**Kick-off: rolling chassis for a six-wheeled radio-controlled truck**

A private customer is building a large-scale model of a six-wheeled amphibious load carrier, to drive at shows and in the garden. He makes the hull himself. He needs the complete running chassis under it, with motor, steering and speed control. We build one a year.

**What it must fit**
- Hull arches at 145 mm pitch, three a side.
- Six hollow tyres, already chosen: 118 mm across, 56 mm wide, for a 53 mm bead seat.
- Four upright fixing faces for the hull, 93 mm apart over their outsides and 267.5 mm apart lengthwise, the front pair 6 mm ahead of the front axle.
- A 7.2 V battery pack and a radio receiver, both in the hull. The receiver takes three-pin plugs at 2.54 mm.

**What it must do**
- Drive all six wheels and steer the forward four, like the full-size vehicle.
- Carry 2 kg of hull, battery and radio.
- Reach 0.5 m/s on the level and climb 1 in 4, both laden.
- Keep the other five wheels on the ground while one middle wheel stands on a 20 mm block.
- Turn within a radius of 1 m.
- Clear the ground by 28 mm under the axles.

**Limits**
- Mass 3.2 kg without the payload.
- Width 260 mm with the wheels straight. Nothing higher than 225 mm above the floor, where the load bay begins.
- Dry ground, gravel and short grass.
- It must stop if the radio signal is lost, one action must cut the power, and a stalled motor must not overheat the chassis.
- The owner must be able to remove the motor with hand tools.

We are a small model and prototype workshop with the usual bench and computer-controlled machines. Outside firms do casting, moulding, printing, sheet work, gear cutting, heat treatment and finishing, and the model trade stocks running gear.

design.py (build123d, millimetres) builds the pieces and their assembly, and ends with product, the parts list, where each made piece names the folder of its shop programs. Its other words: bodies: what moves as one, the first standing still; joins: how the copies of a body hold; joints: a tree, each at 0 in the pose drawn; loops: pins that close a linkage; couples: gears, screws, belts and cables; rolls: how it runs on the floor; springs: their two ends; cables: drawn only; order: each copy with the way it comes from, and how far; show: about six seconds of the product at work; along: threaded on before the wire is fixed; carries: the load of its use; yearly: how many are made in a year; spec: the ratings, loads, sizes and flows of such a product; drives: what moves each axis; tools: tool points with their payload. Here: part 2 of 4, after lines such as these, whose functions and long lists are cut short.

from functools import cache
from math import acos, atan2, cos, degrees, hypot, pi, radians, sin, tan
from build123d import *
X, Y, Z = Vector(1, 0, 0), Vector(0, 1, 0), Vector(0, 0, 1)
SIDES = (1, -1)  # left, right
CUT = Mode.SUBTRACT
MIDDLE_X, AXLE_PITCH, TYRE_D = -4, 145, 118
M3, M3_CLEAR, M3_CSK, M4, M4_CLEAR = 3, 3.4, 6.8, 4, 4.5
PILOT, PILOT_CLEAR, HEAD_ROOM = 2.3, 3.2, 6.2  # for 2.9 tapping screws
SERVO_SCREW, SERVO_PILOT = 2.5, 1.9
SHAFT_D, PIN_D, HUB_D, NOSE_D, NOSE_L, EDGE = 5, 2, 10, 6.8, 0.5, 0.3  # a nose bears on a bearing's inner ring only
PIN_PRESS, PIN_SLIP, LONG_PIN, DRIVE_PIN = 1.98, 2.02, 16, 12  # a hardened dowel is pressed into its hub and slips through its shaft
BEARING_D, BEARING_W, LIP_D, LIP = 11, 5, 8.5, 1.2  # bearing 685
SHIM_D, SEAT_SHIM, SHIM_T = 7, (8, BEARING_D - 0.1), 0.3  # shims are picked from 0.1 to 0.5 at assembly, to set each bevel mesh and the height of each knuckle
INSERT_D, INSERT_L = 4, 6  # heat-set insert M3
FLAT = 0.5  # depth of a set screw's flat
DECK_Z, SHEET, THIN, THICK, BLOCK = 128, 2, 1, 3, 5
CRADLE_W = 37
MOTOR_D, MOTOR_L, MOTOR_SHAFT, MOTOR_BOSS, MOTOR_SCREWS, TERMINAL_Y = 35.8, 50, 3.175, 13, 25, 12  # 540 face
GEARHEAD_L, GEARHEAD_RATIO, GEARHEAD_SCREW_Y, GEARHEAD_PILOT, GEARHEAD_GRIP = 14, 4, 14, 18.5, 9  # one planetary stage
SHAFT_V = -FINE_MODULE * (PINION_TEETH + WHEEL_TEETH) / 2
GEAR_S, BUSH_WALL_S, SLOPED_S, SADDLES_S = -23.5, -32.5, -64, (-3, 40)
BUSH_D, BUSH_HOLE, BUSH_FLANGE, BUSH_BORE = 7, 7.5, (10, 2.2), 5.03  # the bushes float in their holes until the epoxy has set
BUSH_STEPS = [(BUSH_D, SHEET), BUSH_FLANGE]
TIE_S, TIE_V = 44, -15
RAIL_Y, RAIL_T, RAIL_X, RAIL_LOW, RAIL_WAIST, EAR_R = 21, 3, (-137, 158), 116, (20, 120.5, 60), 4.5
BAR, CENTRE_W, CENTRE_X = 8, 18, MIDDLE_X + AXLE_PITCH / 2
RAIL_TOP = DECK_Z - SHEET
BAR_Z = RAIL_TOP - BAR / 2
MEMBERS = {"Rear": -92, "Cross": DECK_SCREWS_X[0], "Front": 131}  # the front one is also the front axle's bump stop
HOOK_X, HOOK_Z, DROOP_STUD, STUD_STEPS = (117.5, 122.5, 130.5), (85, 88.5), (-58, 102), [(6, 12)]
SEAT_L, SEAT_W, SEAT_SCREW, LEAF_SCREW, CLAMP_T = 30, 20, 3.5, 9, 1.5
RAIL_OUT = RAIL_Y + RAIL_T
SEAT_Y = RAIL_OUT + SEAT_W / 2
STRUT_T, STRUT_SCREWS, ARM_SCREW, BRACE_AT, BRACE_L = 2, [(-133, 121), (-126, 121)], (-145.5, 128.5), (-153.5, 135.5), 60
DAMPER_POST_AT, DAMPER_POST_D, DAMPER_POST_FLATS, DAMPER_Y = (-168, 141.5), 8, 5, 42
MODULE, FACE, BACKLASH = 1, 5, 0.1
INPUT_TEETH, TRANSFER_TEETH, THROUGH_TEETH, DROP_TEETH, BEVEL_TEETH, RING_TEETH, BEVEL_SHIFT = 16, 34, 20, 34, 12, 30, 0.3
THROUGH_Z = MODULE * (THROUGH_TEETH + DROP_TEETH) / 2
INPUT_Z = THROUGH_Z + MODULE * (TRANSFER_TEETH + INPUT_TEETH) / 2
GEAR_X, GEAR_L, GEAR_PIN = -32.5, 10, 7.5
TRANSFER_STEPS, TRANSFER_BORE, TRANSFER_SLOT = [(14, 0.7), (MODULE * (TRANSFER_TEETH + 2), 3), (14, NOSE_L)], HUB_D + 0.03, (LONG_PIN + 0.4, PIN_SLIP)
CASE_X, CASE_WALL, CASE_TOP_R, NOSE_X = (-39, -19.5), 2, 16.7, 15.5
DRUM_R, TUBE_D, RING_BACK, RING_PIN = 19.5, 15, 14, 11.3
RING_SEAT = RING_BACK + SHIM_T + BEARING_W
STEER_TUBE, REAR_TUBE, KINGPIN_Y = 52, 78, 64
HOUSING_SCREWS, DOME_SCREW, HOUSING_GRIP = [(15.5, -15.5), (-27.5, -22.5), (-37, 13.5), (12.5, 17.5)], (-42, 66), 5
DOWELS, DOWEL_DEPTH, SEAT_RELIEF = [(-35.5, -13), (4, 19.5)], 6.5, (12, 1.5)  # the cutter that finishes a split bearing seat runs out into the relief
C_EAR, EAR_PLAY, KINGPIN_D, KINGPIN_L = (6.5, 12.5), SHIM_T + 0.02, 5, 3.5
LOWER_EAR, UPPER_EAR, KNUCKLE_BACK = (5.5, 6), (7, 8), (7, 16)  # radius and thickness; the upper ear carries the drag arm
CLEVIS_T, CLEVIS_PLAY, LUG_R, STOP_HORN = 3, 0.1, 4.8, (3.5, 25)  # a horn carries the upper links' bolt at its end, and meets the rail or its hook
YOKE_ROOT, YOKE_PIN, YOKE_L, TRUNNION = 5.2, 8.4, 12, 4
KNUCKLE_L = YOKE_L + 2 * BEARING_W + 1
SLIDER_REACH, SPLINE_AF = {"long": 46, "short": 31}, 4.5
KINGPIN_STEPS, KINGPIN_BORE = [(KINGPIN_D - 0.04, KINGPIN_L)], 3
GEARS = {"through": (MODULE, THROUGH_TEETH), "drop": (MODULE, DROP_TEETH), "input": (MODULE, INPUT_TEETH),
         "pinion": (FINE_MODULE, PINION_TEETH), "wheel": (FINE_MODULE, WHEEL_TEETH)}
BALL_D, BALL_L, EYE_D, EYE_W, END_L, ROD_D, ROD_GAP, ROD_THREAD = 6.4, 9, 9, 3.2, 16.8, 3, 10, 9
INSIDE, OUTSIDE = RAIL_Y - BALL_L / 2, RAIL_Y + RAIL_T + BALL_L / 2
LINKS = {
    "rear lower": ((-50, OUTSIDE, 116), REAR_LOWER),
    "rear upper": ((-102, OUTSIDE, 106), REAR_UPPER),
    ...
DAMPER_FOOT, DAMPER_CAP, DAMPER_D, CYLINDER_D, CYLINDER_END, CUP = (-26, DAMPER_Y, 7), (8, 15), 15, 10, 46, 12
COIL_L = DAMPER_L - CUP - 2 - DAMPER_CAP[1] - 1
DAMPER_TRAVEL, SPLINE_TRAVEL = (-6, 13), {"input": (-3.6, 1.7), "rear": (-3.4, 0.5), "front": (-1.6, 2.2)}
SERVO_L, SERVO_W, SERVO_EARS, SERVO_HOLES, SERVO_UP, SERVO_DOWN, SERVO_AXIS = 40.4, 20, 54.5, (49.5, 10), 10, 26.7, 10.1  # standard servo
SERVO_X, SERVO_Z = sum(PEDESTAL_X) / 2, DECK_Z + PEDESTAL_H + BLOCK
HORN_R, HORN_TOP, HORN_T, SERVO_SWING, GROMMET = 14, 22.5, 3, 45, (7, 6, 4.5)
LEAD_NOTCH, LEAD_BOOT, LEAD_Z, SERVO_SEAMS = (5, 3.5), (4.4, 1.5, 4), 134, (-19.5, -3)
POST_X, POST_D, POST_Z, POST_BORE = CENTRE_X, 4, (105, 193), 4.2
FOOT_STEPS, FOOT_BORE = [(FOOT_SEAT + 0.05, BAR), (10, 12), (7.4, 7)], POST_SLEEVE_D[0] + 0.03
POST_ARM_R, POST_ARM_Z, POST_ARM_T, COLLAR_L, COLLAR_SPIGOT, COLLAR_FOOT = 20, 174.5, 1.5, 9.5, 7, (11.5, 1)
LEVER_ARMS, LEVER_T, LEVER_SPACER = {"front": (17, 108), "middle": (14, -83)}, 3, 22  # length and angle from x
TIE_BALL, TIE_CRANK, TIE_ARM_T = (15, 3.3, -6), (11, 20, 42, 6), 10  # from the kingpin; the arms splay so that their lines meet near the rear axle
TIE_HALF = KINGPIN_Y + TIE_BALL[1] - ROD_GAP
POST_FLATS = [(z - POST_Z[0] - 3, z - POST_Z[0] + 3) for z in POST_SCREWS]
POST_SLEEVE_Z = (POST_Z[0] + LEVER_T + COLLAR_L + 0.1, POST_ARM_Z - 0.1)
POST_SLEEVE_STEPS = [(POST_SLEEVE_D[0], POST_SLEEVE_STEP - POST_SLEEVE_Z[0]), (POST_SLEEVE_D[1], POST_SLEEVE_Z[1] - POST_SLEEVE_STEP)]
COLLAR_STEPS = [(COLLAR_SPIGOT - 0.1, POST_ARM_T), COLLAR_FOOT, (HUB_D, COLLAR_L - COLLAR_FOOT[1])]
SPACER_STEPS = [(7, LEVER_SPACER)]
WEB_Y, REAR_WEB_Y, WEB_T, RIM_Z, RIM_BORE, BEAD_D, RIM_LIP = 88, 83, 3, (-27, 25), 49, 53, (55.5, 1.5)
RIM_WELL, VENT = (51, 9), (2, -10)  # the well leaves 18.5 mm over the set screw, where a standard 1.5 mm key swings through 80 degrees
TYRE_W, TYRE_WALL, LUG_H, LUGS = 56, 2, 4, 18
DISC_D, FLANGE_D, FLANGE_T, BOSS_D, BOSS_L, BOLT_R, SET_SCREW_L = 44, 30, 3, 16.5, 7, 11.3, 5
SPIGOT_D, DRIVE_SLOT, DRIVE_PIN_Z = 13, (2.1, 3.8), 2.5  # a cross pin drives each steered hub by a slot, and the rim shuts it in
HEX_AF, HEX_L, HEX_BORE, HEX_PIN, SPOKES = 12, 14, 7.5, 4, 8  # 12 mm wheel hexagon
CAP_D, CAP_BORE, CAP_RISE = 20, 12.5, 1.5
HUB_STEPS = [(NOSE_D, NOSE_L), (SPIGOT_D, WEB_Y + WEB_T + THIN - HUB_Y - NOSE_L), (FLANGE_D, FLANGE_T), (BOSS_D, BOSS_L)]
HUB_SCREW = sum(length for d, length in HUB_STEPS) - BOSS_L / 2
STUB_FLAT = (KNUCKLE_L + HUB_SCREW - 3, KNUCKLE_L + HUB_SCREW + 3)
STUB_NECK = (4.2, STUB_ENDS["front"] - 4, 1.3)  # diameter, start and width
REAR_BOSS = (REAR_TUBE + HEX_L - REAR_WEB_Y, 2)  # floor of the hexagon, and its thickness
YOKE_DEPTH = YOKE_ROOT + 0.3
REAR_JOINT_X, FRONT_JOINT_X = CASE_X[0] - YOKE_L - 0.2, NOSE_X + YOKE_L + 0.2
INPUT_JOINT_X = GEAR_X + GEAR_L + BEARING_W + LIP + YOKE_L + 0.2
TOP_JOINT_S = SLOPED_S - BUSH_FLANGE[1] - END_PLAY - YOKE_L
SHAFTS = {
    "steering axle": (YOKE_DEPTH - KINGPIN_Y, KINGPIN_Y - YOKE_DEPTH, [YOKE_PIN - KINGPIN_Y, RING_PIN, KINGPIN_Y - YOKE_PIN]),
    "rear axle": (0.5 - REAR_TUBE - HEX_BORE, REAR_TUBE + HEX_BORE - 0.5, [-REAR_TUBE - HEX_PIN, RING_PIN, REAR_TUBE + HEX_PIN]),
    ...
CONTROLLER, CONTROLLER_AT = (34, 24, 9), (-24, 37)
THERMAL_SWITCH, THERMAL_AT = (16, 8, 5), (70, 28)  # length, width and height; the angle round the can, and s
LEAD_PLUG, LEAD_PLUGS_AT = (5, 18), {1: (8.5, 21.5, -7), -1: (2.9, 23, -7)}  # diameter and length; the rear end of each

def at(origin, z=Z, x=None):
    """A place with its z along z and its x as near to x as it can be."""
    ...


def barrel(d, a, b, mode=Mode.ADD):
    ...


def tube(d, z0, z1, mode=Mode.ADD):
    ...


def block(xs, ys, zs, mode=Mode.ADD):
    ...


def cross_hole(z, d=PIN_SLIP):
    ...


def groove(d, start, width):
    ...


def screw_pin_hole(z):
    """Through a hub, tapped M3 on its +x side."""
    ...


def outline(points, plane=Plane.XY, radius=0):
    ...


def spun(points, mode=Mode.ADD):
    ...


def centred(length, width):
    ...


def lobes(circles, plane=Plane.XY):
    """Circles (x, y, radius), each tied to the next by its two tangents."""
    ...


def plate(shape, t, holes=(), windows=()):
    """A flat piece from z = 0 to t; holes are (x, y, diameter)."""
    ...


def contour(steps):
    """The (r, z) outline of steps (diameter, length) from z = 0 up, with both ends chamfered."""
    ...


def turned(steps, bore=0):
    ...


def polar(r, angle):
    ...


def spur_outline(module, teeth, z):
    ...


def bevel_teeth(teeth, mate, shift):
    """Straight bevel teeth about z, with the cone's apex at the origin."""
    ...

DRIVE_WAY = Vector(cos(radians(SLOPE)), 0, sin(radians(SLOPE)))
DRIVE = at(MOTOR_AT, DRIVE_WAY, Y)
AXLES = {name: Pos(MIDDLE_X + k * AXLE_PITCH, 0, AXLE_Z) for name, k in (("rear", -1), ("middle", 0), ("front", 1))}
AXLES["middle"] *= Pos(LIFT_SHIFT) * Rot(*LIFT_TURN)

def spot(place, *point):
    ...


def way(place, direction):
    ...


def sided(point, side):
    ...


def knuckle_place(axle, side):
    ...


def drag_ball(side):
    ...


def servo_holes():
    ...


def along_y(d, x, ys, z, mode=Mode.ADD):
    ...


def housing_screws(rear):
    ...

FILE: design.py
def knuckle(side):
    """About its kingpin, with the stub axle along y; the steering arm points forward and the drag arm inward."""
    low, seat = C_EAR[1] + EAR_PLAY, C_EAR[1] + KINGPIN_L - 0.3
    tie, drag, top = sided(TIE_BALL, side), drag_ball(side), low + UPPER_EAR[1]
    root = drag * 0.4
    with BuildPart() as p:
        along_y(15, 0, (side * KNUCKLE_BACK[0], side * KNUCKLE_L), 0)
        block((-UPPER_EAR[0], UPPER_EAR[0]), [side * y for y in KNUCKLE_BACK], (-low - LOWER_EAR[1], top))
        extrude(lobes([(0, side * 8, LOWER_EAR[0]), (0, 0, LOWER_EAR[0])], Plane.XY.offset(-low)), amount=-LOWER_EAR[1])
        extrude(lobes([(0, side * 8, UPPER_EAR[0]), (0, 0, UPPER_EAR[0]), (root.X, root.Y, 5)], Plane.XY.offset(low)), amount=UPPER_EAR[1])
        extrude(lobes([(0, 0, UPPER_EAR[0] - 0.5), (drag.X, drag.Y, 4.3)], Plane.XY.offset(drag.Z - BALL_L / 2)), amount=-UPPER_EAR[1])
        block((-HUB_D, HUB_D), (-side * 6, side * HUB_D), (top, drag.Z), CUT)  # room for the rim
        extrude(lobes([(4, side * 12, 4.6), (tie.X, tie.Y, 4)], Plane.XY.offset(tie.Z + BALL_L / 2)), amount=TIE_ARM_T)
        for k in SIDES:
            tube(KINGPIN_D, k * low, k * seat, CUT)
            tube(HEAD_ROOM + 0.4, k * seat, k * top, CUT)
        along_y(BEARING_D, 0, (0, side * (YOKE_L + BEARING_W)), 0, CUT)
        along_y(LIP_D, 0, (0, side * KNUCKLE_L), 0, CUT)
        along_y(BEARING_D, 0, (side * (KNUCKLE_L - BEARING_W), side * KNUCKLE_L), 0, CUT)
        barrel(PILOT_CLEAR, tie, tie + Z * (BALL_L / 2 + TIE_ARM_T), CUT)
        barrel(INSERT_D, drag, drag - Z * (BALL_L / 2 + UPPER_EAR[1]), CUT)
    return p.part


def make_left_knuckle():
    return knuckle(1)


def make_right_knuckle():
    return knuckle(-1)


def make_kingpin_bush():
    with BuildPart() as p:
        turned(KINGPIN_STEPS, KINGPIN_BORE)
    return p.part


def gear_steps(kind):
    module, teeth = GEARS[kind]
    hub = [(HUB_D, GEAR_L - FACE - NOSE_L)] if kind == "wheel" else [(HUB_D, GEAR_L - FACE - 2 * NOSE_L), (NOSE_D, NOSE_L)]
    return [(NOSE_D, NOSE_L), (module * (teeth + 2), FACE), *hub]


def gear(kind):
    nose, teeth, hub, *rest = gear_steps(kind)
    with BuildPart() as p:
        extrude(spur_outline(*GEARS[kind], NOSE_L), amount=FACE, dir=Z)
        tube(HUB_D - 1, 0, GEAR_L, CUT)
        turned([nose, (HUB_D, FACE + hub[1]), *rest], SHAFT_D)
        if kind == "wheel":  # it comes off, so that the brass shaft can be drawn
            screw_pin_hole(GEAR_PIN)
        else:
            cross_hole(GEAR_PIN, PIN_PRESS)
    return p.part


def make_through_gear():
    return gear("through")


def make_drop_gear():
    return gear("drop")


def make_input_gear():
    return gear("input")


def make_transfer_wheel():
    """It sits on the hub of the rear through gear, and that gear's long pin drives it by the slot."""
    (nose, face, _), (length, width) = TRANSFER_STEPS, TRANSFER_SLOT
    with BuildPart() as p:
        extrude(spur_outline(MODULE, TRANSFER_TEETH, nose[1]), amount=face[1], dir=Z)
        tube(nose[0] - 1, 0, GEAR_L, CUT)
        turned([(nose[0], sum(step[1] for step in TRANSFER_STEPS))], TRANSFER_BORE)
        block((-length / 2, length / 2), (-width / 2, width / 2), (0, GEAR_L), CUT)
    return p.part


def make_motor_pinion():
    return gear("pinion")


def make_shaft_gear():
    return gear("wheel")


def make_ring_gear():
    with BuildPart() as p:
        spun([(SHAFT_D / 2, 5.6), (9.4, 5.6), (9.9, 5.1), (14.65, 7.55), (14.2, 9), (HUB_D / 2, 9), (HUB_D / 2, RING_BACK - NOSE_L), (NOSE_D / 2, RING_BACK - NOSE_L), (NOSE_D / 2, RING_BACK), (SHAFT_D / 2, RING_BACK)])
        bevel_teeth(RING_TEETH, BEVEL_TEETH, -BEVEL_SHIFT)
        screw_pin_hole(RING_PIN)
    return p.part


def make_bevel_pinion():
    neck, end = -GEAR_X - GEAR_L - BEARING_W, BEARING_W - GEAR_X
    with BuildPart() as p:
        spun([(0, 10.55), (3.5, 10.55), (5.2, 15.6), (NOSE_D / 2, 15.9), (NOSE_D / 2, neck), (SHAFT_D / 2, neck), (SHAFT_D / 2, end - EDGE), (SHAFT_D / 2 - EDGE, end), (0, end)])
        bevel_teeth(BEVEL_TEETH, RING_TEETH, BEVEL_SHIFT)
        cross_hole(-GEAR_X - GEAR_PIN)
    return p.part


def shaft(kind):
    start, end, holes = SHAFTS[kind]
    with BuildPart() as p:
        spun([(0, start), *[(r, z + start) for r, z in contour([(SHAFT_D, end - start)])], (0, end)])
        for z in holes:
            cross_hole(z)
        if "stub" in kind:
            block((SHAFT_D / 2 - FLAT, SHAFT_D), (-SHAFT_D, SHAFT_D), STUB_FLAT, CUT)
        if kind == "front stub":
            groove(*STUB_NECK)
    return p.part


def make_steering_axle_shaft():
    return shaft("steering axle")


def make_rear_axle_shaft():
    return shaft("rear axle")


def make_rear_through_shaft():
    return shaft("rear through")


def make_middle_through_shaft():
    return shaft("middle through")


def make_front_through_shaft():
    return shaft("front through")


def make_input_shaft():
    return shaft("input")


def make_brass_shaft():
    return shaft("brass")


def make_middle_stub_axle():
    return shaft("middle stub")


def make_front_stub_axle():
    return shaft("front stub")


def make_shaft_bush():
    with BuildPart() as p:
        turned(BUSH_STEPS, BUSH_BORE)
    return p.part


def fork(length):
    """Two ears on x about the joint's centre, on a round body along +z."""
    extrude(lobes([(0, 0, 1.9), (0, YOKE_ROOT, 2.4)], Plane.YZ), amount=HUB_D / 2, both=True)
    tube(HUB_D, -2, length, Mode.INTERSECT)
    block((-3.2, 3.2), (-HUB_D, HUB_D), (-2, YOKE_ROOT), CUT)
    spun([(0, YOKE_ROOT), (HUB_D / 2 - 1, YOKE_ROOT), (HUB_D / 2 + 0.02, YOKE_ROOT + 1.2), (HUB_D / 2 + 0.02, length), (0, length)])
    cross_hole(0, 2.06)


def make_joint_yoke():
    with BuildPart() as p:
        fork(YOKE_L - NOSE_L)
        tube(NOSE_D, YOKE_PIN, YOKE_L)
        tube(SHAFT_D, YOKE_ROOT, YOKE_L, CUT)
        screw_pin_hole(YOKE_PIN)
    return p.part


def make_joint_cross():
    with BuildPart() as p:
        barrel(2, X * -4.9, X * 4.9)
        barrel(2, Y * -4.9, Y * 4.9)
        Box(3.6, 3.6, 3.2)
        barrel(3, X * -3.15, X * 3.15)
        barrel(2.9, Y * -3.15, Y * 3.15)
    return p.part


def slider(size, outer):
    with BuildPart() as p:
        fork(9)
        if outer:
            tube(8.4, 9, SLIDER_REACH[size])
        half = SPLINE_AF / 2 + 0.04 * outer
        block((-half, half), (-half, half), (8, SLIDER_REACH[size]), CUT if outer else Mode.ADD)
    return p.part


def make_long_sleeve():
    return slider("long", True)


def make_long_spline():
    return slider("long", False)


def make_short_sleeve():
    return slider("short", True)


def make_short_spline():
    return slider("short", False)


# ---------------------------------------------------------------- links and steering
TOP_LINK = (Vector(SERVO_X, SERVO_AXIS - SERVO_L / 2 - HORN_R, SERVO_Z + HORN_TOP + BALL_L / 2), Vector(POST_X, -POST_ARM_R, POST_ARM_Z + POST_ARM_T + BALL_L / 2))
LEVER = Pos(POST_X, 0, POST_Z[0])
LEVER_HOLES = {axle: polar(r, radians(angle)) for axle, (r, angle) in LEVER_ARMS.items()}
DRAG_LINKS = {
    "front": (spot(LEVER, *LEVER_HOLES["front"], LEVER_T + BALL_L / 2), spot(knuckle_place("front", 1), drag_ball(1))),
    "middle": (spot(LEVER, *LEVER_HOLES["middle"], -LEVER_SPACER - BALL_L / 2), spot(knuckle_place("middle", -1), drag_ball(-1))),
}
LINK_ENDS = {"top": TOP_LINK, **{f"{axle} drag": ends for axle, ends in DRAG_LINKS.items()},
             **{name: (Vector(frame), spot(AXLES[name.split()[0]], axle)) for name, (frame, axle) in LINKS.items()}}
ROD_LENGTHS = {name: round((b - a).length) - 2 * ROD_GAP for name, (a, b) in LINK_ENDS.items()}


def rod(name):
    with BuildPart() as p:
        turned([(ROD_D, ROD_LENGTHS[name])])
    return p.part


def make_top_rod():
    return rod("top")


def make_front_drag_rod():
    return rod("front drag")


def make_middle_drag_rod():
    return rod("middle drag")


def make_rear_lower_rod():
    return rod("rear lower")


def make_rear_upper_rod():
    return rod("rear upper")


def make_middle_lower_rod():
    return rod("middle lower")


def make_middle_upper_rod():
    return rod("middle upper")


def make_front_lower_rod():
    return rod("front lower")


def make_front_upper_rod():
    return rod("front upper")


def make_tie_rod():
    """Cranked forward to clear the axle's drum."""
    crank, inner, outer, radius = TIE_CRANK
    with BuildPart() as p:
        with BuildLine() as path:
            FilletPolyline((0, -TIE_HALF), (0, -outer), (crank, -inner), (crank, inner), (0, outer), (0, TIE_HALF), radius=radius)
        with BuildSketch(Plane(origin=(0, -TIE_HALF, 0), z_dir=Y)):
            Circle(ROD_D / 2)
        sweep(path=path.line)
    return p.part


def make_steering_post():
    with BuildPart() as p:
        turned([(POST_D, POST_Z[1] - POST_Z[0])])
        for zs in POST_FLATS:
            block((-POST_D, FLAT - POST_D / 2), (-POST_D, POST_D), zs, CUT)
    return p.part


def make_post_sleeve():
    with BuildPart() as p:
        turned(POST_SLEEVE_STEPS, POST_BORE)
    return p.part


def make_post_foot():
    """Pressed into the centre member; it holds the sleeve over 27 mm, which leaves 160 MPa in the sleeve when the servo stalls."""
    with BuildPart() as p:
        turned(FOOT_STEPS, FOOT_BORE)
    return p.part


def make_post_collar():
    with BuildPart() as p:
        turned(COLLAR_STEPS, POST_D)
        barrel(M3, (0, 0, POST_ARM_T + COLLAR_L / 2), (-HUB_D, 0, POST_ARM_T + COLLAR_L / 2), CUT)
    return p.part


def make_post_arm():
    return plate(lobes([(0, 0, 6), (0, -POST_ARM_R, 4)]), POST_ARM_T, [(0, 0, COLLAR_SPIGOT), (0, -POST_ARM_R, M3_CLEAR)])


def make_steering_lever():
    front, middle = LEVER_HOLES.values()
    return plate(lobes([(*front, 4), (0, 0, 7), (*middle, 4)]), LEVER_T, [(0, 0, COLLAR_SPIGOT), (*front, PILOT_CLEAR), (*middle, PILOT_CLEAR)])


def make_lever_spacer():
    with BuildPart() as p:
        turned(SPACER_STEPS, PILOT_CLEAR)
    return p.part


def make_servo_case():
    """About its output; the ears' underside lies on z = 0 and the long end points to +y."""
    mid = SERVO_L / 2 - SERVO_AXIS
    with BuildPart() as p:
        with BuildSketch(Plane.XY.offset(-SERVO_DOWN)):
            with Locations((0, mid)):
                RectangleRounded(SERVO_W, SERVO_L, 1.2)
        extrude(amount=SERVO_DOWN + SERVO_UP)
        chamfer(p.edges().group_by(Axis.Z)[-1], 0.8)
        with BuildSketch(*[Plane.XY.offset(z) for z in SERVO_SEAMS]):  # seams between the case's three parts
            with Locations((0, mid)):
                Rectangle(SERVO_W + 1, SERVO_L + 1)
                RectangleRounded(SERVO_W - 0.6, SERVO_L - 0.6, 0.9, mode=CUT)
        extrude(amount=0.3, mode=CUT)
        with Locations((0, -SERVO_AXIS - LEAD_BOOT[1] / 2, LEAD_Z - SERVO_Z)):
            Box(*LEAD_BOOT)
        with BuildSketch():
            with Locations((0, mid)):
                RectangleRounded(SERVO_W - 0.4, SERVO_EARS, 1.6)
        extrude(amount=2.5)
        for x, y in servo_holes():  # rubber grommets with their eyelets, as part of the case
            block((x - GROMMET[0] / 2, x + GROMMET[0] / 2), (mid + y - GROMMET[1] / 2, mid + y + GROMMET[1] / 2), (0, GROMMET[2]))
            barrel(SERVO_SCREW + 0.3, (x, mid + y, 0), (x, mid + y, GROMMET[2]), CUT)
        ribs = [(mid - SERVO_EARS / 2 + 1, 2), (mid + SERVO_EARS / 2 - 1, 2), (mid + SERVO_L / 2 - 0.5, 5.5), (mid - SERVO_L / 2 + 0.5, 5.5)]
        extrude(outline(ribs, Plane.YZ), amount=0.7, both=True)
        extrude(lobes([(0, 0, 6.5), (0, 9, 5)], Plane.XY.offset(SERVO_UP)), amount=1.6)
        tube(6, SERVO_UP - 5, SERVO_UP + 2, CUT)
    return p.part


def make_servo_output():
    with BuildPart() as p:
        tube(5.9, SERVO_UP - 5, SERVO_UP + 5.4)  # 25-tooth spline
        tube(M3, SERVO_UP, SERVO_UP + 6, CUT)
    return p.part


def make_servo_horn():
    with BuildPart() as p:
        tube(12.5, SERVO_UP + 2, HORN_TOP)
        extrude(lobes([(0, 0, 6), (0, -HORN_R, 3.8)], Plane.XY.offset(HORN_TOP - HORN_T)), amount=HORN_T)
        tube(5.9, SERVO_UP, SERVO_UP + 5.4, CUT)
        tube(PILOT_CLEAR, SERVO_UP, HORN_TOP, CUT)
        tube(HEAD_ROOM, HORN_TOP - 4, HORN_TOP, CUT)
        barrel(PILOT_CLEAR, (0, -HORN_R, 0), (0, -HORN_R, HORN_TOP), CUT)
    return p.part


def make_servo_plug():
    with BuildPart() as p:  # three sockets at 2.54 mm
        block((0, 10), (-4, 4), (0, 2.6))
        for k in (-1, 0, 1):
            block((5, 10), (k * 2.54 - 0.5, k * 2.54 + 0.5), (0.8, 1.8), CUT)
            block((4, 7), (k * 2.54 - 0.7, k * 2.54 + 0.7), (2.3, 2.6), CUT)
    return p.part


# ---------------------------------------------------------------- motor and electrics
def make_motor():
    r = MOTOR_D / 2
    with BuildPart() as p:
        spun([(0, -4.5), (MOTOR_BOSS / 2, -4.5), (MOTOR_BOSS / 2, 0), (r - 1, 0), (r, 1), (r, MOTOR_L - 0.5), (r - 0.5, MOTOR_L), (5.5, MOTOR_L), (5, MOTOR_L + 3.5), (0, MOTOR_L + 3.5)])
        tube(24, 4, 31, CUT)
        tube(MOTOR_D - 2.4, 31, 44, CUT)
        tube(MOTOR_SHAFT + 0.06, -5, MOTOR_L + 4, CUT)
        groove(MOTOR_D - 0.6, MOTOR_L - 2, 0.3)  # seam of the end cap
        with BuildSketch(Plane.YZ):  # cooling vents
            with Locations((2, 37.5)):
                SlotOverall(16, 6.4)
        extrude(amount=r + 1, both=True, mode=CUT)
        for side in SIDES:
            for angle in (-14, 18):  # punched stops between the magnets
                out = Vector(side * cos(radians(angle)), sin(radians(angle)), 0)
                extrude(outline([(13, -2), (24, -2), (28, 0), (24, 2), (13, 2)], Plane(origin=out * (r - 2), x_dir=Z, z_dir=out)), amount=3, dir=out, mode=CUT)
            for v in (-7, 5):  # staked tabs of the end cap
                block((side * (r - 2.5), side * r), (v, v + 2.5), (MOTOR_L - 3, MOTOR_L), CUT)
            block((side * (TERMINAL_Y - 2.5), side * (TERMINAL_Y + 2.5)), (-3, 3), (MOTOR_L, MOTOR_L + 1.5))
            block((side * (TERMINAL_Y - 0.3), side * (TERMINAL_Y + 0.3)), (-2, 2), (MOTOR_L, MOTOR_L + 8))
            barrel(M3, (0, side * MOTOR_SCREWS / 2, 0), (0, side * MOTOR_SCREWS / 2, 3.5), CUT)
    return p.part


def make_motor_rotor():
    with BuildPart() as p:
        tube(MOTOR_SHAFT, -9, MOTOR_L + 5)  # shortened to 9 mm for the gearhead
        tube(23, 6, 40)
        tube(8, 4.1, 43.9)
    return p.part


def make_gearhead_case():
    with BuildPart() as p:
        tube(MOTOR_D, -GEARHEAD_L, 0)
        tube(GEARHEAD_PILOT - 0.2, -GEARHEAD_L - 1.2, 0)
        tube(12, -GEARHEAD_L - 2, 0.1 - GEARHEAD_L, CUT)
        tube(MOTOR_BOSS + 0.1, -13, 0, CUT)
        tube(SHAFT_D + 0.06, -GEARHEAD_L, 0, CUT)
        for side in SIDES:
            barrel(PILOT_CLEAR, (0, side * MOTOR_SCREWS / 2, 0), (0, side * MOTOR_SCREWS / 2, -GEARHEAD_GRIP), CUT)
            barrel(5.8, (0, side * MOTOR_SCREWS / 2, -GEARHEAD_GRIP), (0, side * MOTOR_SCREWS / 2, -GEARHEAD_L - 2), CUT)
            barrel(M3, (side * GEARHEAD_SCREW_Y, 0, -GEARHEAD_L), (side * GEARHEAD_SCREW_Y, 0, 7 - GEARHEAD_L), CUT)
    return p.part


def make_gearhead_sun():
    with BuildPart() as p:
        tube(7, -9, -5)
        tube(MOTOR_SHAFT, -9, -5, CUT)
    return p.part


def make_gearhead_output():
    with BuildPart() as p:
        tube(12.8, -12.95, -9.3)
        tube(SHAFT_D, GEAR_S - NOSE_L, -12)
        cross_hole(GEAR_S - NOSE_L + GEAR_PIN)
    return p.part


def make_tie_spring():
    """A thin tension spring over the can, with long legs hooked into the cheeks."""
    r, hook, out = MOTOR_D / 2 + 1.3, CRADLE_W / 2 - 0.5, CRADLE_W / 2 + SHEET + 0.5
    with BuildPart() as p:
        with BuildSketch(Plane.XZ.rotated((0, 0, 36))):
            with Locations((r, 0)):
                Circle(1.3)
        revolve(axis=Axis.Z, revolution_arc=108)
        for side in SIDES:
            corners = [(hook, TIE_V + 5), (hook, TIE_V), (out, TIE_V), (out, -7), (r - 0.6, 4.5), polar(r, radians(40))]
            with BuildLine() as leg:
                FilletPolyline(*[(side * y, v) for y, v in corners], radius=0.6)
            with BuildSketch(Plane(origin=(side * hook, TIE_V + 5, 0), z_dir=Y)):
                Circle(0.3)
            sweep(path=leg.line)
    return p.part


def make_speed_controller():
    length, width, height = CONTROLLER
    with BuildPart() as p:
        extrude(outline(centred(length, width), radius=2), amount=height)
        with Locations((0, 0, height + 2)):
            with GridLocations(0, 3.5, 1, 6):
                Box(length - 10, 1.2, 4)
    return p.part


def make_fuse_holder():
    with BuildPart() as p:
        extrude(outline(centred(14, 7), radius=1.5), amount=9)
        block((-5.5, 5.5), (-1.9, 1.9), (9, 12))
    return p.part


def make_battery_plug():
    with BuildPart() as p:  # XT30, keyed by its bevelled side
        extrude(outline([(-5, 0), (3.5, 0), (5, 1.5), (5, 3.7), (3.5, 5.2), (-5, 5.2)], Plane.YZ), amount=13)
        for k in SIDES:
            barrel(3.6, (7, k * 2.5, 2.6), (13, k * 2.5, 2.6), CUT)
    return p.part


def make_thermal_switch():
    """About the can's surface, with x along the motor; the epoxy that beds it on the can is drawn as part of it."""
    length, width, height = THERMAL_SWITCH
    with BuildPart() as p:
        block((-length / 2, length / 2), (-width / 2, width / 2), (-1, height))
        barrel(MOTOR_D, (-length, 0, -MOTOR_D / 2), (length, 0, -MOTOR_D / 2), CUT)
    return p.part


def make_lead_plug():
    d, length = LEAD_PLUG
    with BuildPart() as p:  # plug and socket, pushed together
        tube(d, 0, length)
        groove(d - 0.6, length / 2, 0.4)
    return p.part


# ---------------------------------------------------------------- wheels
def carcass(inset):
    """The section from bead to bead, inset from the outside."""
    half, crown, bead = TYRE_W / 2 - inset, TYRE_D / 2 - LUG_H - inset, (RIM_Z[1] - RIM_Z[0]) / 2 - RIM_LIP[1] - inset
    heel, shoulder = (BEAD_D / 2 + 1.6, bead), (crown - 4.4, half - 3.2)
    with BuildSketch(Plane.XZ) as s:
        with BuildLine():
            for k in SIDES:
                Line((BEAD_D / 2, k * bead), (heel[0], k * bead))
                ThreePointArc((heel[0], k * bead), (39, k * half), (shoulder[0], k * shoulder[1]))
            ThreePointArc(shoulder, (crown, 0), (shoulder[0], -shoulder[1]))
            Line((BEAD_D / 2, bead), (BEAD_D / 2, -bead))
        make_face()
        fillet([v for v in s.vertices() if abs(v.X - shoulder[0]) < 0.01], 9 - inset)
    return s.sketch


def tread_lug():
    """One bar of the chevron tread, from the crown over the shoulder; it stands on +x."""
    r, half = TYRE_D / 2, TYRE_W / 2
    with BuildPart() as lug:
        with BuildSketch(Plane.XZ.rotated((0, 0, -30))):
            with BuildLine():
                ThreePointArc((r - 5, -half), (r, 0), (r - 5, half))
                Polyline((r - 5, half), (43, half), (43, -half), (r - 5, -half))
            make_face()
        revolve(axis=Axis.Z, revolution_arc=60)
        with BuildSketch(Plane.YZ):
            with BuildLine():
                ThreePointArc((12, -2.5), (1.5, 9.5), (-5.5, half - 6))
                Polyline((-5.5, half - 6), (-6.5, half + 1), (-1, half + 1), (0, half - 6))
                ThreePointArc((0, half - 6), (6.2, 11), (16, 0.5))
                Line((16, 0.5), (12, -2.5))
            make_face()
        extrude(amount=r + 1, mode=Mode.INTERSECT)
        facets = [(r + 1, half - 7.5), (48.5, half - 0.6), (45.5, half - 2.4), (40, half - 2.4), (40, half + 2), (r + 1, half + 2)]
        extrude(outline(facets, Plane.XZ.rotated((0, 0, -4))), amount=10, both=True, mode=CUT)
    return lug.part


def make_tyre():
    half, lug = TYRE_W / 2, tread_lug()
    with BuildPart() as p:
        revolve(carcass(0), Axis.Z)
        with PolarLocations(0, LUGS):
            add(lug)
        with PolarLocations(0, LUGS, 180 / LUGS):
            add(mirror(lug, Plane.XY, mode=Mode.PRIVATE))
        for k in SIDES:
            spun([(41.2, k * (half - 1)), (42.2, k * (half - 1)), (41.9, k * (half + 0.3)), (41.5, k * (half + 0.3))])  # ring on the wall
            with BuildSketch(Plane.XY.offset(k * (half - 1.8))):
                with PolarLocations(44.2, LUGS, -4 if k > 0 else 180 / LUGS - 4):
                    Polygon((1.4, 0), (0, 2.8), (-1.4, 0), (0, -2.8), align=None)  # diamonds under the lugs
            extrude(amount=k * 1.9)
        revolve(carcass(TYRE_WALL), Axis.Z, mode=CUT)
    return p.part


def rim_barrel():
    (z0, z1), bore, bead, (lip, t), well, step = RIM_Z, RIM_BORE / 2, BEAD_D / 2, RIM_LIP, RIM_WELL[0] / 2, RIM_WELL[1]
    shoulder = z1 - t - TYRE_WALL - 0.3
    spun([(bore, z0 + 1), (bore + 1, z0), (lip / 2, z0), (lip / 2, z0 + t), (bead, z0 + t), (bead, step - 3), (bead + 0.8, step - 2), (bead + 0.8, shoulder), (bead, shoulder), (bead, z1 - t), (lip / 2, z1 - t),
          (lip / 2, z1), (well + 1, z1), (well, z1 - 1.5), (well, step), (bore, step - 1), (bore, WEB_T + 2), (bore - 2, WEB_T), (0, WEB_T), (0, 0), (bore, 0)])
    barrel(VENT[0], (0, 0, VENT[1]), (BEAD_D, 0, VENT[1]), CUT)  # vents the tyre


def bolt_circle(d):
    return [(*polar(BOLT_R, radians(angle)), d) for angle in (60, 180, 300)]


def make_front_rim():
    with BuildPart() as p:
        rim_barrel()
        for x, y, d in [(0, 0, SPIGOT_D + 0.2), *bolt_circle(M3_CLEAR)]:
            barrel(d, (x, y, 0), (x, y, WEB_T), CUT)
    return p.part


def make_rear_rim():
    top = sum(REAR_BOSS)
    with BuildPart() as p:
        rim_barrel()
        tube(CAP_D - 1, 0, top + CAP_RISE)
        tube(CAP_BORE, top, top + CAP_RISE, CUT)
        with Locations((0, 0, WEB_T)):
            with PolarLocations(16.5, SPOKES):
                Box(17, 3.2, 5)
        with BuildSketch():
            with PolarLocations(18, SPOKES, 180 / SPOKES):
                Polygon((-4.5, 0), (3, -3.4), (3, 3.4), align=None)
            fillet(vertices(), 0.8)
        extrude(amount=WEB_T, mode=CUT)
        with BuildSketch(Plane.XY.offset(REAR_BOSS[0])):
            RegularPolygon(HEX_AF / 2 + 0.1, 6, major_radius=False, rotation=30)
        extrude(amount=-REAR_BOSS[0], mode=CUT)
        tube(M4_CLEAR, 0, top, CUT)
    return p.part


def make_wheel_disc():
    return plate(lobes([(0, 0, DISC_D / 2)]), THIN, [(0, 0, SPIGOT_D + 0.2), *bolt_circle(M3_CLEAR)])


def make_hub_cap():
    return plate(lobes([(0, 0, CAP_D / 2)]), SHEET, [(0, 0, CAP_BORE)])


def make_hub_flange():
    with BuildPart() as p:
        turned(HUB_STEPS, SHAFT_D)
        for x, y, d in bolt_circle(M3_CLEAR):
            barrel(d, (x, y, 0), (x, y, HUB_SCREW), CUT)
        barrel(M3, (0, 0, HUB_SCREW), (BOSS_D, 0, HUB_SCREW), CUT)
        block((-SPIGOT_D, SPIGOT_D), (-DRIVE_SLOT[0] / 2, DRIVE_SLOT[0] / 2), (0, DRIVE_SLOT[1]), CUT)
    return p.part


def make_hex_hub():
    with BuildPart() as p:
        with BuildSketch(Plane.XY.offset(NOSE_L)):
            RegularPolygon(HEX_AF / 2, 6, major_radius=False, rotation=30)
        extrude(amount=HEX_L - NOSE_L)
        spun([(0, 0), (HEX_AF, 0), (HEX_AF, HEX_L - HEX_AF / 2), (HEX_AF / 2, HEX_L), (0, HEX_L)], Mode.INTERSECT)
        tube(NOSE_D, 0, NOSE_L)
        spun([(0, 0), (SHAFT_D / 2 + 0.2, 0), (SHAFT_D / 2, 0.2), (SHAFT_D / 2, HEX_BORE), (SHAFT_D / 2 - 0.1, HEX_BORE), (SHAFT_D / 2 - 0.1, HEX_BORE + 0.5), (0, HEX_BORE + 0.5)], CUT)
        tube(M4, 0, HEX_L, CUT)
        cross_hole(HEX_PIN, PIN_PRESS)
    return p.part


# ---------------------------------------------------------------- standard parts
def make_bearing_inner():
    with BuildPart() as p:
        tube(6.9, 0, BEARING_W)
        tube(SHAFT_D, 0, BEARING_W, CUT)
    return p.part


def make_bearing_outer():
    with BuildPart() as p:
        tube(BEARING_D, 0, BEARING_W)
        tube(7.3, 0, BEARING_W, CUT)
    return p.part


def make_pin(length):
    with BuildPart() as p:
        spun([(0, 0), (PIN_D / 2 - 0.2, 0), (PIN_D / 2, 0.2), (PIN_D / 2, length - 0.2), (PIN_D / 2 - 0.2, length), (0, length)])
    return p.part


def make_screw_pin():
    with BuildPart() as p:  # an M3 head with a 2 mm pin, as sold with the joints
        wall = (HUB_D - SHAFT_D) / 2
        spun([(0, -HUB_D), (PIN_D / 2 - 0.2, -HUB_D), (PIN_D / 2, 0.2 - HUB_D), (PIN_D / 2, -wall), (M3 / 2, -wall), (M3 / 2, 0), (0, 0)])
        with BuildSketch():
            RegularPolygon(0.75, 6, major_radius=False)
        extrude(amount=-1.5, mode=CUT)
    return p.part

def make_screw(kind, d, length):
    with BuildPart() as p:
        point = {"tapping": (0.3, 0.8 * d)}.get(kind, (d / 2 - 0.35, 0.35))
        head = {"cap": [(d / 2, 0), (2.75, 0), (2.75, 2.7), (2.5, 3), (0, 3)], "button": [(d / 2, 0), (2.85, 0), (2.85, 0.3), (2.3, 1.1), (1.3, 1.65), (0, 1.65)],
                "tapping": [(d / 2, 0), (0.95 * d, 0), (0.95 * d, 0.45 * d), (0.62 * d, 0.83 * d), (0, 0.83 * d)], "countersunk": [(d / 2, -1.86), (3.36, 0), (0, 0)],
                "slotted": [(d / 2, 0), (0.9 * d, 0), (0.88 * d, 0.55 * d), (0.8 * d, 0.65 * d), (0, 0.65 * d)], "set": [(d / 2, 0), (0, 0)], "rod": [(d / 2, 0), (0, 0)]}[kind]
        spun([(0, -length), (point[0], -length), (d / 2, point[1] - length), *head])
        top = head[-1][1]
        if kind == "slotted":
            block((-d, d), (-0.13 * d, 0.13 * d), (top / 2, top), CUT)
        elif kind == "tapping":
            block((-d / 2, d / 2), (-0.3, 0.3), (top / 2, top), CUT)
            block((-0.3, 0.3), (-d / 2, d / 2), (top / 2, top), CUT)
        elif kind != "rod":
            with BuildSketch(Plane.XY.offset(top)):
                RegularPolygon({"cap": 1.25, "set": 0.75}.get(kind, 1), 6, major_radius=False)
            extrude(amount=-1.2, mode=CUT)
    return p.part


def make_nut(locking):
    with BuildPart() as p:
        with BuildSketch():
            RegularPolygon(2.75, 6, major_radius=False)
        extrude(amount=2.4)
        if locking:
            spun([(0, 2.4), (2.6, 2.4), (2.6, 3.5), (2.2, 4), (0, 4)])
        tube(M3, 0, 4, CUT)
    return p.part


def make_insert():
    with BuildPart() as p:
        tube(INSERT_D, -INSERT_L, 0)
        tube(M3, -INSERT_L, 0, CUT)
    return p.part


def make_washer(bore, d, t):
    return plate(lobes([(0, 0, d / 2)]), t, [(0, 0, bore)])


# ---------------------------------------------------------------- where each copy sits, what it moves with, and how it goes in
places, bodies = {}, {"frame": []}
joins, joints, loops, couples, springs, order = [], [], [], [], [], []
SIDE_NAMES = {1: "left", -1: "right"}


def fit(piece, place, body="frame"):
    places.setdefault(piece, []).append(place)
    bodies.setdefault(body, []).append(f"{piece}-{len(places[piece])}")
    return bodies[body][-1]


def put(steps, names, direction=None, travel=30, path=None):
    step = {"put": [names] if isinstance(names, str) else list(names)}
    if path:
        step["path"] = [tuple(move) for move in path]
    elif direction is not None:
        step.update({"from": tuple(direction), "travel": travel})
    steps.append(step)
    return names


def group(steps, name, inner):
    steps.append({"group": name, "steps": inner})
    return "@" + name


def slip(steps, piece, place, body="frame", travel=30, sense=1):
    """Fit a copy that comes along its own z, as screws, nuts and washers do."""
    return put(steps, fit(piece, place, body), way(place, Z) * sense, travel)


def join(how, name, *others):
    joins.extend([name, other, how] for other in others)


def joint(name, kind, on, moves, point, axis, **more):
    joints.append({"name": name, "type": kind, "on": on, "moves": moves, "at": tuple(point), "axis": tuple(axis), **more})


def ball_loop(a, b, point):
    loops.append({"between": [a, b], "at": tuple(point), "type": "ball"})


def pin(steps, place, z, body, hub, length=HUB_D):
    """A hardened dowel, pressed through the cross hole at z of the made hub at place."""
    join("press", slip(steps, f"Pin 2x{length}", place * at((-length / 2, 0, z), X), body, length + 2), hub)


def screw_pin(steps, place, z, body):
    slip(steps, "Screw pin", place * at((HUB_D / 2, 0, z), X), body, HUB_D + 2)


def bearing(steps, place, inner, outer, direction, travel):
    return put(steps, [fit("Bearing inner ring", place, inner), fit("Bearing outer ring", place, outer)], direction, travel)


def link(name, a, b, on, to, bolts, kind="Ball end", first="Pivot ball"):
    """A rod with a ball end screwed on each end, built aside; bolts: the axes of its two balls."""
    steps, along = [], (b - a).normalized()
    rod_name = name.replace(" left", "").replace(" right", "")
    put(steps, fit(f"{rod_name.capitalize()} rod", at((a + b - along * ROD_LENGTHS[rod_name]) / 2, along), name + " link"))
    for point, inward, bolt, ball, body in ((a, along, bolts[0], first, on), (b, -along, bolts[1], "Pivot ball", to)):
        put(steps, [fit(kind, at(point, inward, bolt), name + " link"), fit(ball, at(point, bolt), body)], -inward, 12)
    return group(order, name + " link", steps)


def side_plate(y, t, z=0):
    """For a piece drawn in x and z whose middle lies at y."""
    return at((0, y + t / 2, z), -Y, X)


# Frame
put(order, fit("Left rail", side_plate(RAIL_Y + RAIL_T / 2, RAIL_T)))
members = {name: fit(f"{name} member", Pos(x, 0, BAR_Z)) for name, x in {**MEMBERS, "Centre": CENTRE_X}.items()}
put(order, members.values(), -Y)
put(order, fit("Right rail", side_plate(-RAIL_Y - RAIL_T / 2, RAIL_T)), -Y)
for side in SIDES:
    for x in MEMBERS.values():
        slip(order, "Button screw M3x8", at((x, side * RAIL_OUT, BAR_Z), Y * side))


def hang_links(name):
    """A pair of links on the frame. The left lower one carries its axle, and the other three close loops."""
    (frame_end, axle_end), axle = LINKS[name], name.split()[0]
    for side in SIDES:
        a, b, own = sided(frame_end, side), spot(AXLES[axle], sided(axle_end, side)), f"{name} {SIDE_NAMES[side]}"
        path = [Y * (side * 10), X * -20, Y * (side * 70)] if frame_end[1] == OUTSIDE else [Y * (-side * 0.5), Z * -70]
        put(order, link(own, a, b, "frame", f"{axle} axle", (Y, way(AXLES[axle], Y))), path=path)
        if "lower left" in own:
            joint(f"{axle} heave", "ball", "frame", own + " link", a, -Y)
            joint(f"{axle} roll", "ball", own + " link", f"{axle} axle", b, X)
        else:
            joint(own + " link", "ball", "frame", own + " link", a, X)
            ball_loop(own + " link", f"{axle} axle", b)


def bolt_links(name):
    x, y, z = LINKS[name][0]
    for side in SIDES:
        if y == OUTSIDE:
            slip(order, "Cap screw M3x25" if name == "rear upper" else "Cap screw M3x12", at((x, side * (y + BALL_L / 2), z), Y * side))
        else:
            if name != "middle lower":  # that one shares the rear upper link's screw
                slip(order, "Countersunk screw M3x16", at((x, side * RAIL_OUT, z), Y * side))
            slip(order, "Lock nut M3", at((x, side * (y - BALL_L / 2), z), Y * -side), travel=5)


for name in ("middle upper", "front upper", "front lower", "middle lower", "rear upper", "rear lower"):
    hang_links(name)
for name in ("middle upper", "front upper", "front lower", "rear upper", "middle lower", "rear lower"):
    bolt_links(name)
for side in SIDES:
    put(order, fit("Droop stud", at((DROOP_STUD[0], side * RAIL_Y, DROOP_STUD[1]), Y * -side)), -Z)
    slip(order, "Button screw M3x12", at((DROOP_STUD[0], side * RAIL_OUT, DROOP_STUD[1]), Y * side))
    put(order, fit("Leaf seat", Pos(CENTRE_X, side * SEAT_Y, BAR_Z) * Rot(0, 0, 90 - 90 * side)), Y * side)
    for k in SIDES:
        slip(order, "Cap screw M3x30", at((CENTRE_X + k * SEAT_SCREW, side * (RAIL_OUT + SEAT_W), BAR_Z), Y * side), travel=35)

# Damper arms, tied together by a threaded rod
steps = []
put(steps, fit("Brace rod", at((BRACE_AT[0], BRACE_L / 2, BRACE_AT[1]), Y)))
for side in SIDES:
    put(steps, fit("Painted nut M3", at((BRACE_AT[0], side * (RAIL_Y - 0.5), BRACE_AT[1]), Y * -side)), Y * side, 15)
    put(steps, fit("Washer M3", at((BRACE_AT[0], side * RAIL_Y, BRACE_AT[1]), Y * -side)), Y * side, 15)
brace = group(order, "brace", steps)
for side in SIDES:
    steps, out, (x, z) = [], Y * side, DAMPER_POST_AT
    put(steps, fit("Damper arm", side_plate(side * (RAIL_Y + RAIL_T / 2), RAIL_T)))
    put(steps, fit("Arm strut", side_plate(side * (RAIL_OUT + STRUT_T / 2), STRUT_T)), out)
    slip(steps, "Button screw M3x5", at((ARM_SCREW[0], side * (RAIL_OUT + STRUT_T), ARM_SCREW[1]), out))
    slip(steps, "Damper post", at((x, side * RAIL_OUT, z), out, X))
    slip(steps, "Washer M3", at((x, side * RAIL_Y, z), -out))
    slip(steps, "Cap screw M3x10", at((x, side * (RAIL_Y - 0.5), z), -out))
    put(order, group(order, f"{SIDE_NAMES[side]} damper arm", steps), out)
    for x, z in STRUT_SCREWS:
        slip(order, "Button screw M3x5", at((x, side * (RAIL_OUT + STRUT_T), z), out))
    if side > 0:
        put(order, brace, -Y, 15)
    slip(order, "Washer M3", at((BRACE_AT[0], side * (RAIL_OUT + STRUT_T), BRACE_AT[1]), out))
    slip(order, "Painted nut M3", at((BRACE_AT[0], side * (RAIL_OUT + STRUT_T + 0.5), BRACE_AT[1]), out))

# The steering post's sleeve; its foot stands in the centre member
steps = []
post_foot = put(steps, fit("Post foot", Pos(POST_X, 0, RAIL_TOP - BAR)))
join("solder", slip(steps, "Post sleeve", Pos(POST_X, 0, POST_SLEEVE_Z[0]), travel=35), post_foot)
put(order, group(order, "post sleeve", steps), Z)
join("press", post_foot, members["Centre"])
joint("post", "hinge", "frame", "post", (POST_X, 0, DECK_Z), Z)


# Drive line. Both forks of a sliding shaft lie in one plane, so each shaft's angle follows from the one before.
def on_x(axle, x, z, angle, sense=1):
    """On one of an axle's fore-and-aft shafts, with the place's x turned by angle from upright."""
    return AXLES[axle] * Pos(x, 0, z) * Rot(angle, 0, 0) * at((0, 0, 0), X * sense, Z)


def far_yoke(near, centre, direction):
    forks = (centre - near.position).cross(way(near, X))
    ears = forks.cross(direction)
    return at(centre, direction, ears * (1 if ears.Z > 0 else -1))


def angle_of(yoke, up, axis):
    ears = way(yoke, X)
    return degrees(atan2(up.cross(ears).dot(axis), up.dot(ears)))


YOKES = {"rear": [on_x("middle", REAR_JOINT_X, THROUGH_Z, 0)], "front": [on_x("middle", FRONT_JOINT_X, THROUGH_Z, 0, -1)]}
YOKES["rear"].append(far_yoke(YOKES["rear"][0], spot(AXLES["rear"], FRONT_JOINT_X, 0, THROUGH_Z), -X))
YOKES["front"].append(far_yoke(YOKES["front"][0], spot(AXLES["front"], REAR_JOINT_X, 0, THROUGH_Z), X))
THROUGH_ANGLE = {"middle": 0, **{axle: angle_of(YOKES[axle][1], Z, X) for axle in ("rear", "front")}}
INPUT_ANGLE = (180 - THROUGH_ANGLE["rear"] * TRANSFER_TEETH) / INPUT_TEETH
YOKES["input"] = [on_x("rear", INPUT_JOINT_X, INPUT_Z, INPUT_ANGLE, -1)]
YOKES["input"].append(far_yoke(YOKES["input"][0], spot(DRIVE, 0, SHAFT_V, TOP_JOINT_S), DRIVE_WAY))
DRIVE_UP = way(DRIVE, Y)
BRASS_ANGLE = angle_of(YOKES["input"][1], DRIVE_UP, DRIVE_WAY)
for name, end in (("input", 0), ("rear", 0), ("rear", 1), ("front", 0), ("front", 1)):
    YOKES[name][end] *= Rot(0, 0, 180)  # their screw pins go in from below


def trunnions(cross, body, yoke):
    """The cross's two pins in the last yoke close the joint."""
    for k in SIDES:
        loops.append({"between": [cross, body], "at": tuple(spot(yoke, k * TRUNNION, 0, 0)), "axis": tuple(way(yoke, X))})


def propeller_shaft(name, size, ends):
    """Yoke, cross, sleeve, spline, cross and yoke; ends: the bodies that it joins. Gives its copies, the yokes first."""
    (near, far), part = YOKES[name], f"{name} propeller"
    a, b = near.position, far.position
    along = (b - a).normalized()
    forks = along.cross(way(near, X)).normalized()
    names = [fit("Joint yoke", yoke, body) for yoke, body in zip((near, far), ends)]
    for yoke, k in ((near, 1), (far, 2)):
        names.append(fit("Joint cross", at(yoke.position, way(yoke, X).cross(forks), way(yoke, X)), f"{part} cross {k}"))
    names += [fit(f"{size} sleeve", at(a, along, forks), f"{part} sleeve"), fit(f"{size} spline", at(b, -along, forks), f"{part} spline")]
    joint(f"{part} cross 1", "hinge", ends[0], f"{part} cross 1", a, way(near, X))
    joint(f"{part} sleeve", "hinge", f"{part} cross 1", f"{part} sleeve", a, forks)
    joint(f"{part} spline", "slide", f"{part} sleeve", f"{part} spline", a, along, range=list(SPLINE_TRAVEL[name]))
    joint(f"{part} cross 2", "hinge", f"{part} spline", f"{part} cross 2", b, forks)
    trunnions(f"{part} cross 2", ends[1], far)
    return names


def on_drive(v, s, angle, sense=1):
    return DRIVE * Pos(0, v, s) * Rot(0, 0, angle) * at((0, 0, 0), Z * sense, Y)


def geared_shaft(steps, axle, body, piece, place, gear_piece, z, angle, seats):
    """A fore-and-aft shaft with its spur gears and bearings, built aside. Gives the shaft, its gears and the group."""
    inner, forward, seats = [], way(AXLES[axle], X), [GEAR_X + GEAR_L, *seats]
    stem = put(inner, fit(piece, place, body))
    if piece == "Bevel pinion":
        bearing(inner, on_x(axle, seats.pop(0), z, 0), body, f"{axle} axle", -forward, 35)
    hub = on_x(axle, GEAR_X + GEAR_L, z, angle, -1) if gear_piece == "Input gear" else on_x(axle, GEAR_X, z, angle)
    gears = [put(inner, fit(gear_piece, hub, body), -forward, 30)]
    pin(inner, hub, GEAR_PIN, body, gears[0], LONG_PIN if body == "rear through shaft" else HUB_D)
    if body == "rear through shaft":
        gears.append(slip(inner, "Transfer wheel", hub * Pos(0, 0, NOSE_L + FACE), body, 55))
        join("glue", *gears)  # retaining compound only keeps it from sliding; the pin drives it
    if piece == "Bevel pinion":
        put(inner, fit("Shim", on_x(axle, GEAR_X - SHIM_T, z, 0), body), -forward, 10)
    for x in seats:
        bearing(inner, on_x(axle, x, z, 0), body, f"{axle} axle", forward * (1 if x > GEAR_X else -1), 50)
    joint(body, "hinge", f"{axle} axle", body, spot(AXLES[axle], GEAR_X, 0, z), forward)
    return stem, gears, group(steps, body, inner)


def build_axle(axle):
    """The axle with its gears, closed and ready to go under the frame. Gives its steps and the axle shaft's place."""
    # The axles are locked, as on crawlers, so that a lifted wheel can't spin the drive away; the tyres scrub, and it turns on a radius of 0.8 m
    place, rear, case, steps = AXLES[axle], axle == "rear", f"{axle} axle", []
    left, kind, wheels = way(place, Y), "Rear" if rear else "Steering", "rear wheels" if rear else f"{axle} axle shaft"
    through_angle = THROUGH_ANGLE[axle]
    drop_angle = (180 - through_angle * THROUGH_TEETH) / DROP_TEETH
    across = place * Rot(0, (180 + drop_angle * BEVEL_TEETH) / RING_TEETH, 0) * at((0, 0, 0), Y, X)
    inner = []
    put(inner, fit(f"{kind} axle shaft", across, wheels))
    ring = slip(inner, "Ring gear", across, wheels, 90)
    screw_pin(inner, across, RING_PIN, wheels)
    bearing(inner, across * Pos(0, 0, RING_BACK), wheels, case, left, 80)
    joint(wheels, "hinge", case, wheels, place.position, left)
    ring_set, train, back = group(steps, wheels, inner), [], GEAR_X - BEARING_W
    pinion, (drop,), pinion_set = geared_shaft(train, axle, f"{axle} pinion", "Bevel pinion", on_x(axle, 0, 0, drop_angle, -1), "Drop gear", 0, drop_angle, [back - SHIM_T])
    nose = NOSE_X - LIP - BEARING_W
    _, idlers, through_set = geared_shaft(train, axle, f"{axle} through shaft", f"{axle.capitalize()} through shaft", on_x(axle, 0, THROUGH_Z, through_angle), "Through gear", THROUGH_Z,
                                               through_angle, [back] if axle == "front" else [back, nose])
    sets = [through_set]
    chain = [(wheels, ring, RING_TEETH), (f"{axle} pinion", pinion, BEVEL_TEETH)], [(f"{axle} pinion", drop, DROP_TEETH), (f"{axle} through shaft", idlers[0], -THROUGH_TEETH)]
    if rear:
        _, (top,), input_set = geared_shaft(train, axle, "input shaft", "Input shaft", on_x(axle, 0, INPUT_Z, INPUT_ANGLE), "Input gear", INPUT_Z, INPUT_ANGLE, [back])
        sets.append(input_set)
        chain += ([("rear through shaft", idlers[1], TRANSFER_TEETH), ("input shaft", top, -INPUT_TEETH)],)
    for follow, lead in chain:
        couples.append({"follows": follow[0], "drive": lead[0], "ratio": lead[2] / follow[2], "between": [follow[1], lead[1]]})
    put(train, pinion_set)
    for built in sets:
        put(train, built, way(place, Z), 10)
    train_set = group(steps, f"{axle} gear train", train)
    half = put(steps, fit(f"{kind} housing left", place, case))
    for x, z in DOWELS:
        join("press", slip(steps, f"Pin 2x{HUB_D}", place * at((x, HUB_D / 2, z), -Y), case, 10), half)
    slip(steps, "Seat shim", across * Pos(0, 0, RING_SEAT - SHIM_T), case, sense=-1)
    for built in (ring_set, train_set):
        put(steps, built, -left, 110)
    if axle == "front":
        put(steps, fit("Blanking plug", on_x(axle, nose, THROUGH_Z, 0), case), -left, 20)
    put(steps, fit(f"{kind} housing right", place, case), -left, 100)
    for x, z in housing_screws(rear):
        slip(steps, "Tapping screw 2.9x13", place * at((x, -HOUSING_GRIP, z), -Y), case)
    for side in SIDES:
        bearing(steps, place * at((0, side * (REAR_TUBE if rear else STEER_TUBE), 0), Y * -side), wheels, case, left * side, 30)
    return steps, across


def through_bolt(screw, start, end, body, beside=None):
    """A screw whose head bears at start, with a lock nut at end. Where room is short, the nut is held there first, from beside."""
    nut = fit("Lock nut M3", at(end, end - start), body)
    if beside:
        put(order, nut, beside, 45)
    slip(order, screw, at(start, start - end), body, (end - start).length + 8)
    if not beside:
        put(order, nut, end - start, 8)


def bolt_axle(axle):
    """Each lower ball sits in a clevis, and one bolt passes both upper balls."""
    place, case, grip = AXLES[axle], f"{axle} axle", BALL_L / 2 + CLEVIS_PLAY + CLEVIS_T
    lower, (x, y, z) = (LINKS[f"{axle} {name}"][1] for name in ("lower", "upper"))
    screw, half = ("Cap screw M3x45", y + BALL_L / 2) if axle == "rear" else ("Cap screw M3x55", STOP_HORN[1])
    through_bolt(screw, spot(place, x, -half, z), spot(place, x, half, z), case)
    for side in SIDES:
        through_bolt("Button screw M3x20", *(spot(place, sided(lower, side) + Y * (side * k * grip)) for k in SIDES), case, way(place, Vector(lower[0], 0, -40).normalized()))


def hang_propeller(name, size, ends, end, path):
    propellers[name] = put(order, propeller_shaft(name, size, ends), path=path)
    screw_pin(order, YOKES[name][end], YOKE_PIN, ends[end])


# The axles go in from the rear forward; the sliding shaft that drives each is pushed together to let it pass
OFF_STUB = YOKE_L - YOKE_DEPTH + 1
axle_shafts, propellers = {}, {}
for axle, place in AXLES.items():
    steps, axle_shafts[axle] = build_axle(axle)
    case, forward, up = f"{axle} axle", way(place, X), way(place, Z)
    put(order, group(order, case, steps), path=[forward * 4.5, up * -110] if axle == "front" else [up * -110])  # the front one passes ahead of the hooks
    if axle == "rear":
        bolt_axle(axle)
        hang_propeller("input", "Short", ("input shaft", "brass shaft"), 0, [X * OFF_STUB, X * 18 + Z * 9, Z * 50])
        hang_propeller("rear", "Long", ("middle through shaft", "rear through shaft"), 1, [X * OFF_STUB, X * 3 - Z * 70])
        continue
    feed, end = ("rear", 0) if axle == "middle" else ("front", 1)
    back = (YOKES[feed][1 - end].position - YOKES[feed][end].position).normalized() * OFF_STUB
    order[-1]["aside"] = {name: tuple(back) for name in propellers[feed][end::2]}
    screw_pin(order, YOKES[feed][end], YOKE_PIN, f"{axle} through shaft")
    bolt_axle(axle)
    if axle == "middle":
        hang_propeller("front", "Long", ("middle through shaft", "front through shaft"), 0, [forward * OFF_STUB, up * -70])

# Rear dampers; their stroke is the rear axle's stop both ways
for side in SIDES:
    name, steps = f"{SIDE_NAMES[side]} damper", []
    top = Vector(DAMPER_POST_AT[0] - (DAMPER_POST_FLATS + BALL_L) / 2, side * DAMPER_Y, DAMPER_POST_AT[1])
    low = spot(AXLES["rear"], sided(DAMPER_FOOT, side))
    down = (low - top).normalized()
    place = at(top, down, X)
    cylinder, piston, ball = put(steps, [fit("Damper cylinder", place, name), fit("Damper rod", at(low, -down, X), name + " rod"), fit("Damper ball", at(low, X), "rear axle")])
    coil = slip(steps, "Coil spring", place * Pos(0, 0, DAMPER_CAP[1] + 1), name, 50, -1)
    slip(steps, "Damper sleeve", place * Pos(0, 0, DAMPER_CAP[1]), name, 30, -1)
    put(steps, [fit("Damper cap", place, name), fit("Damper eye", place, name), fit("Damper ball", at(top, X))], -down)  # the cap screws on
    put(order, group(order, name, steps), -X, 45)
    slip(order, "Tapping screw 2.9x16", at(low - X * (BALL_L / 2), -X), "rear axle", 18)
    slip(order, "Button screw M3x18", at(top - X * (BALL_L / 2), -X), travel=20)
    slip(order, "Lock nut M3", at((DAMPER_POST_AT[0] + DAMPER_POST_FLATS / 2, top.Y, top.Z), X), travel=6)
    joint(name, "ball", "frame", name, top, down)
    joint(name + " stroke", "slide", name, name + " rod", top, -down, range=list(DAMPER_TRAVEL))
    ball_loop(name + " rod", "rear axle", low)
    springs.append({"copy": coil, "from": [name, tuple(spot(place, 0, 0, DAMPER_CAP[1] + 1))], "to": [name + " rod", tuple(spot(place, 0, 0, DAMPER_CAP[1] + 1 + COIL_L))]})

# Knuckles, with a universal joint on each kingpin's axis
stubs = {}
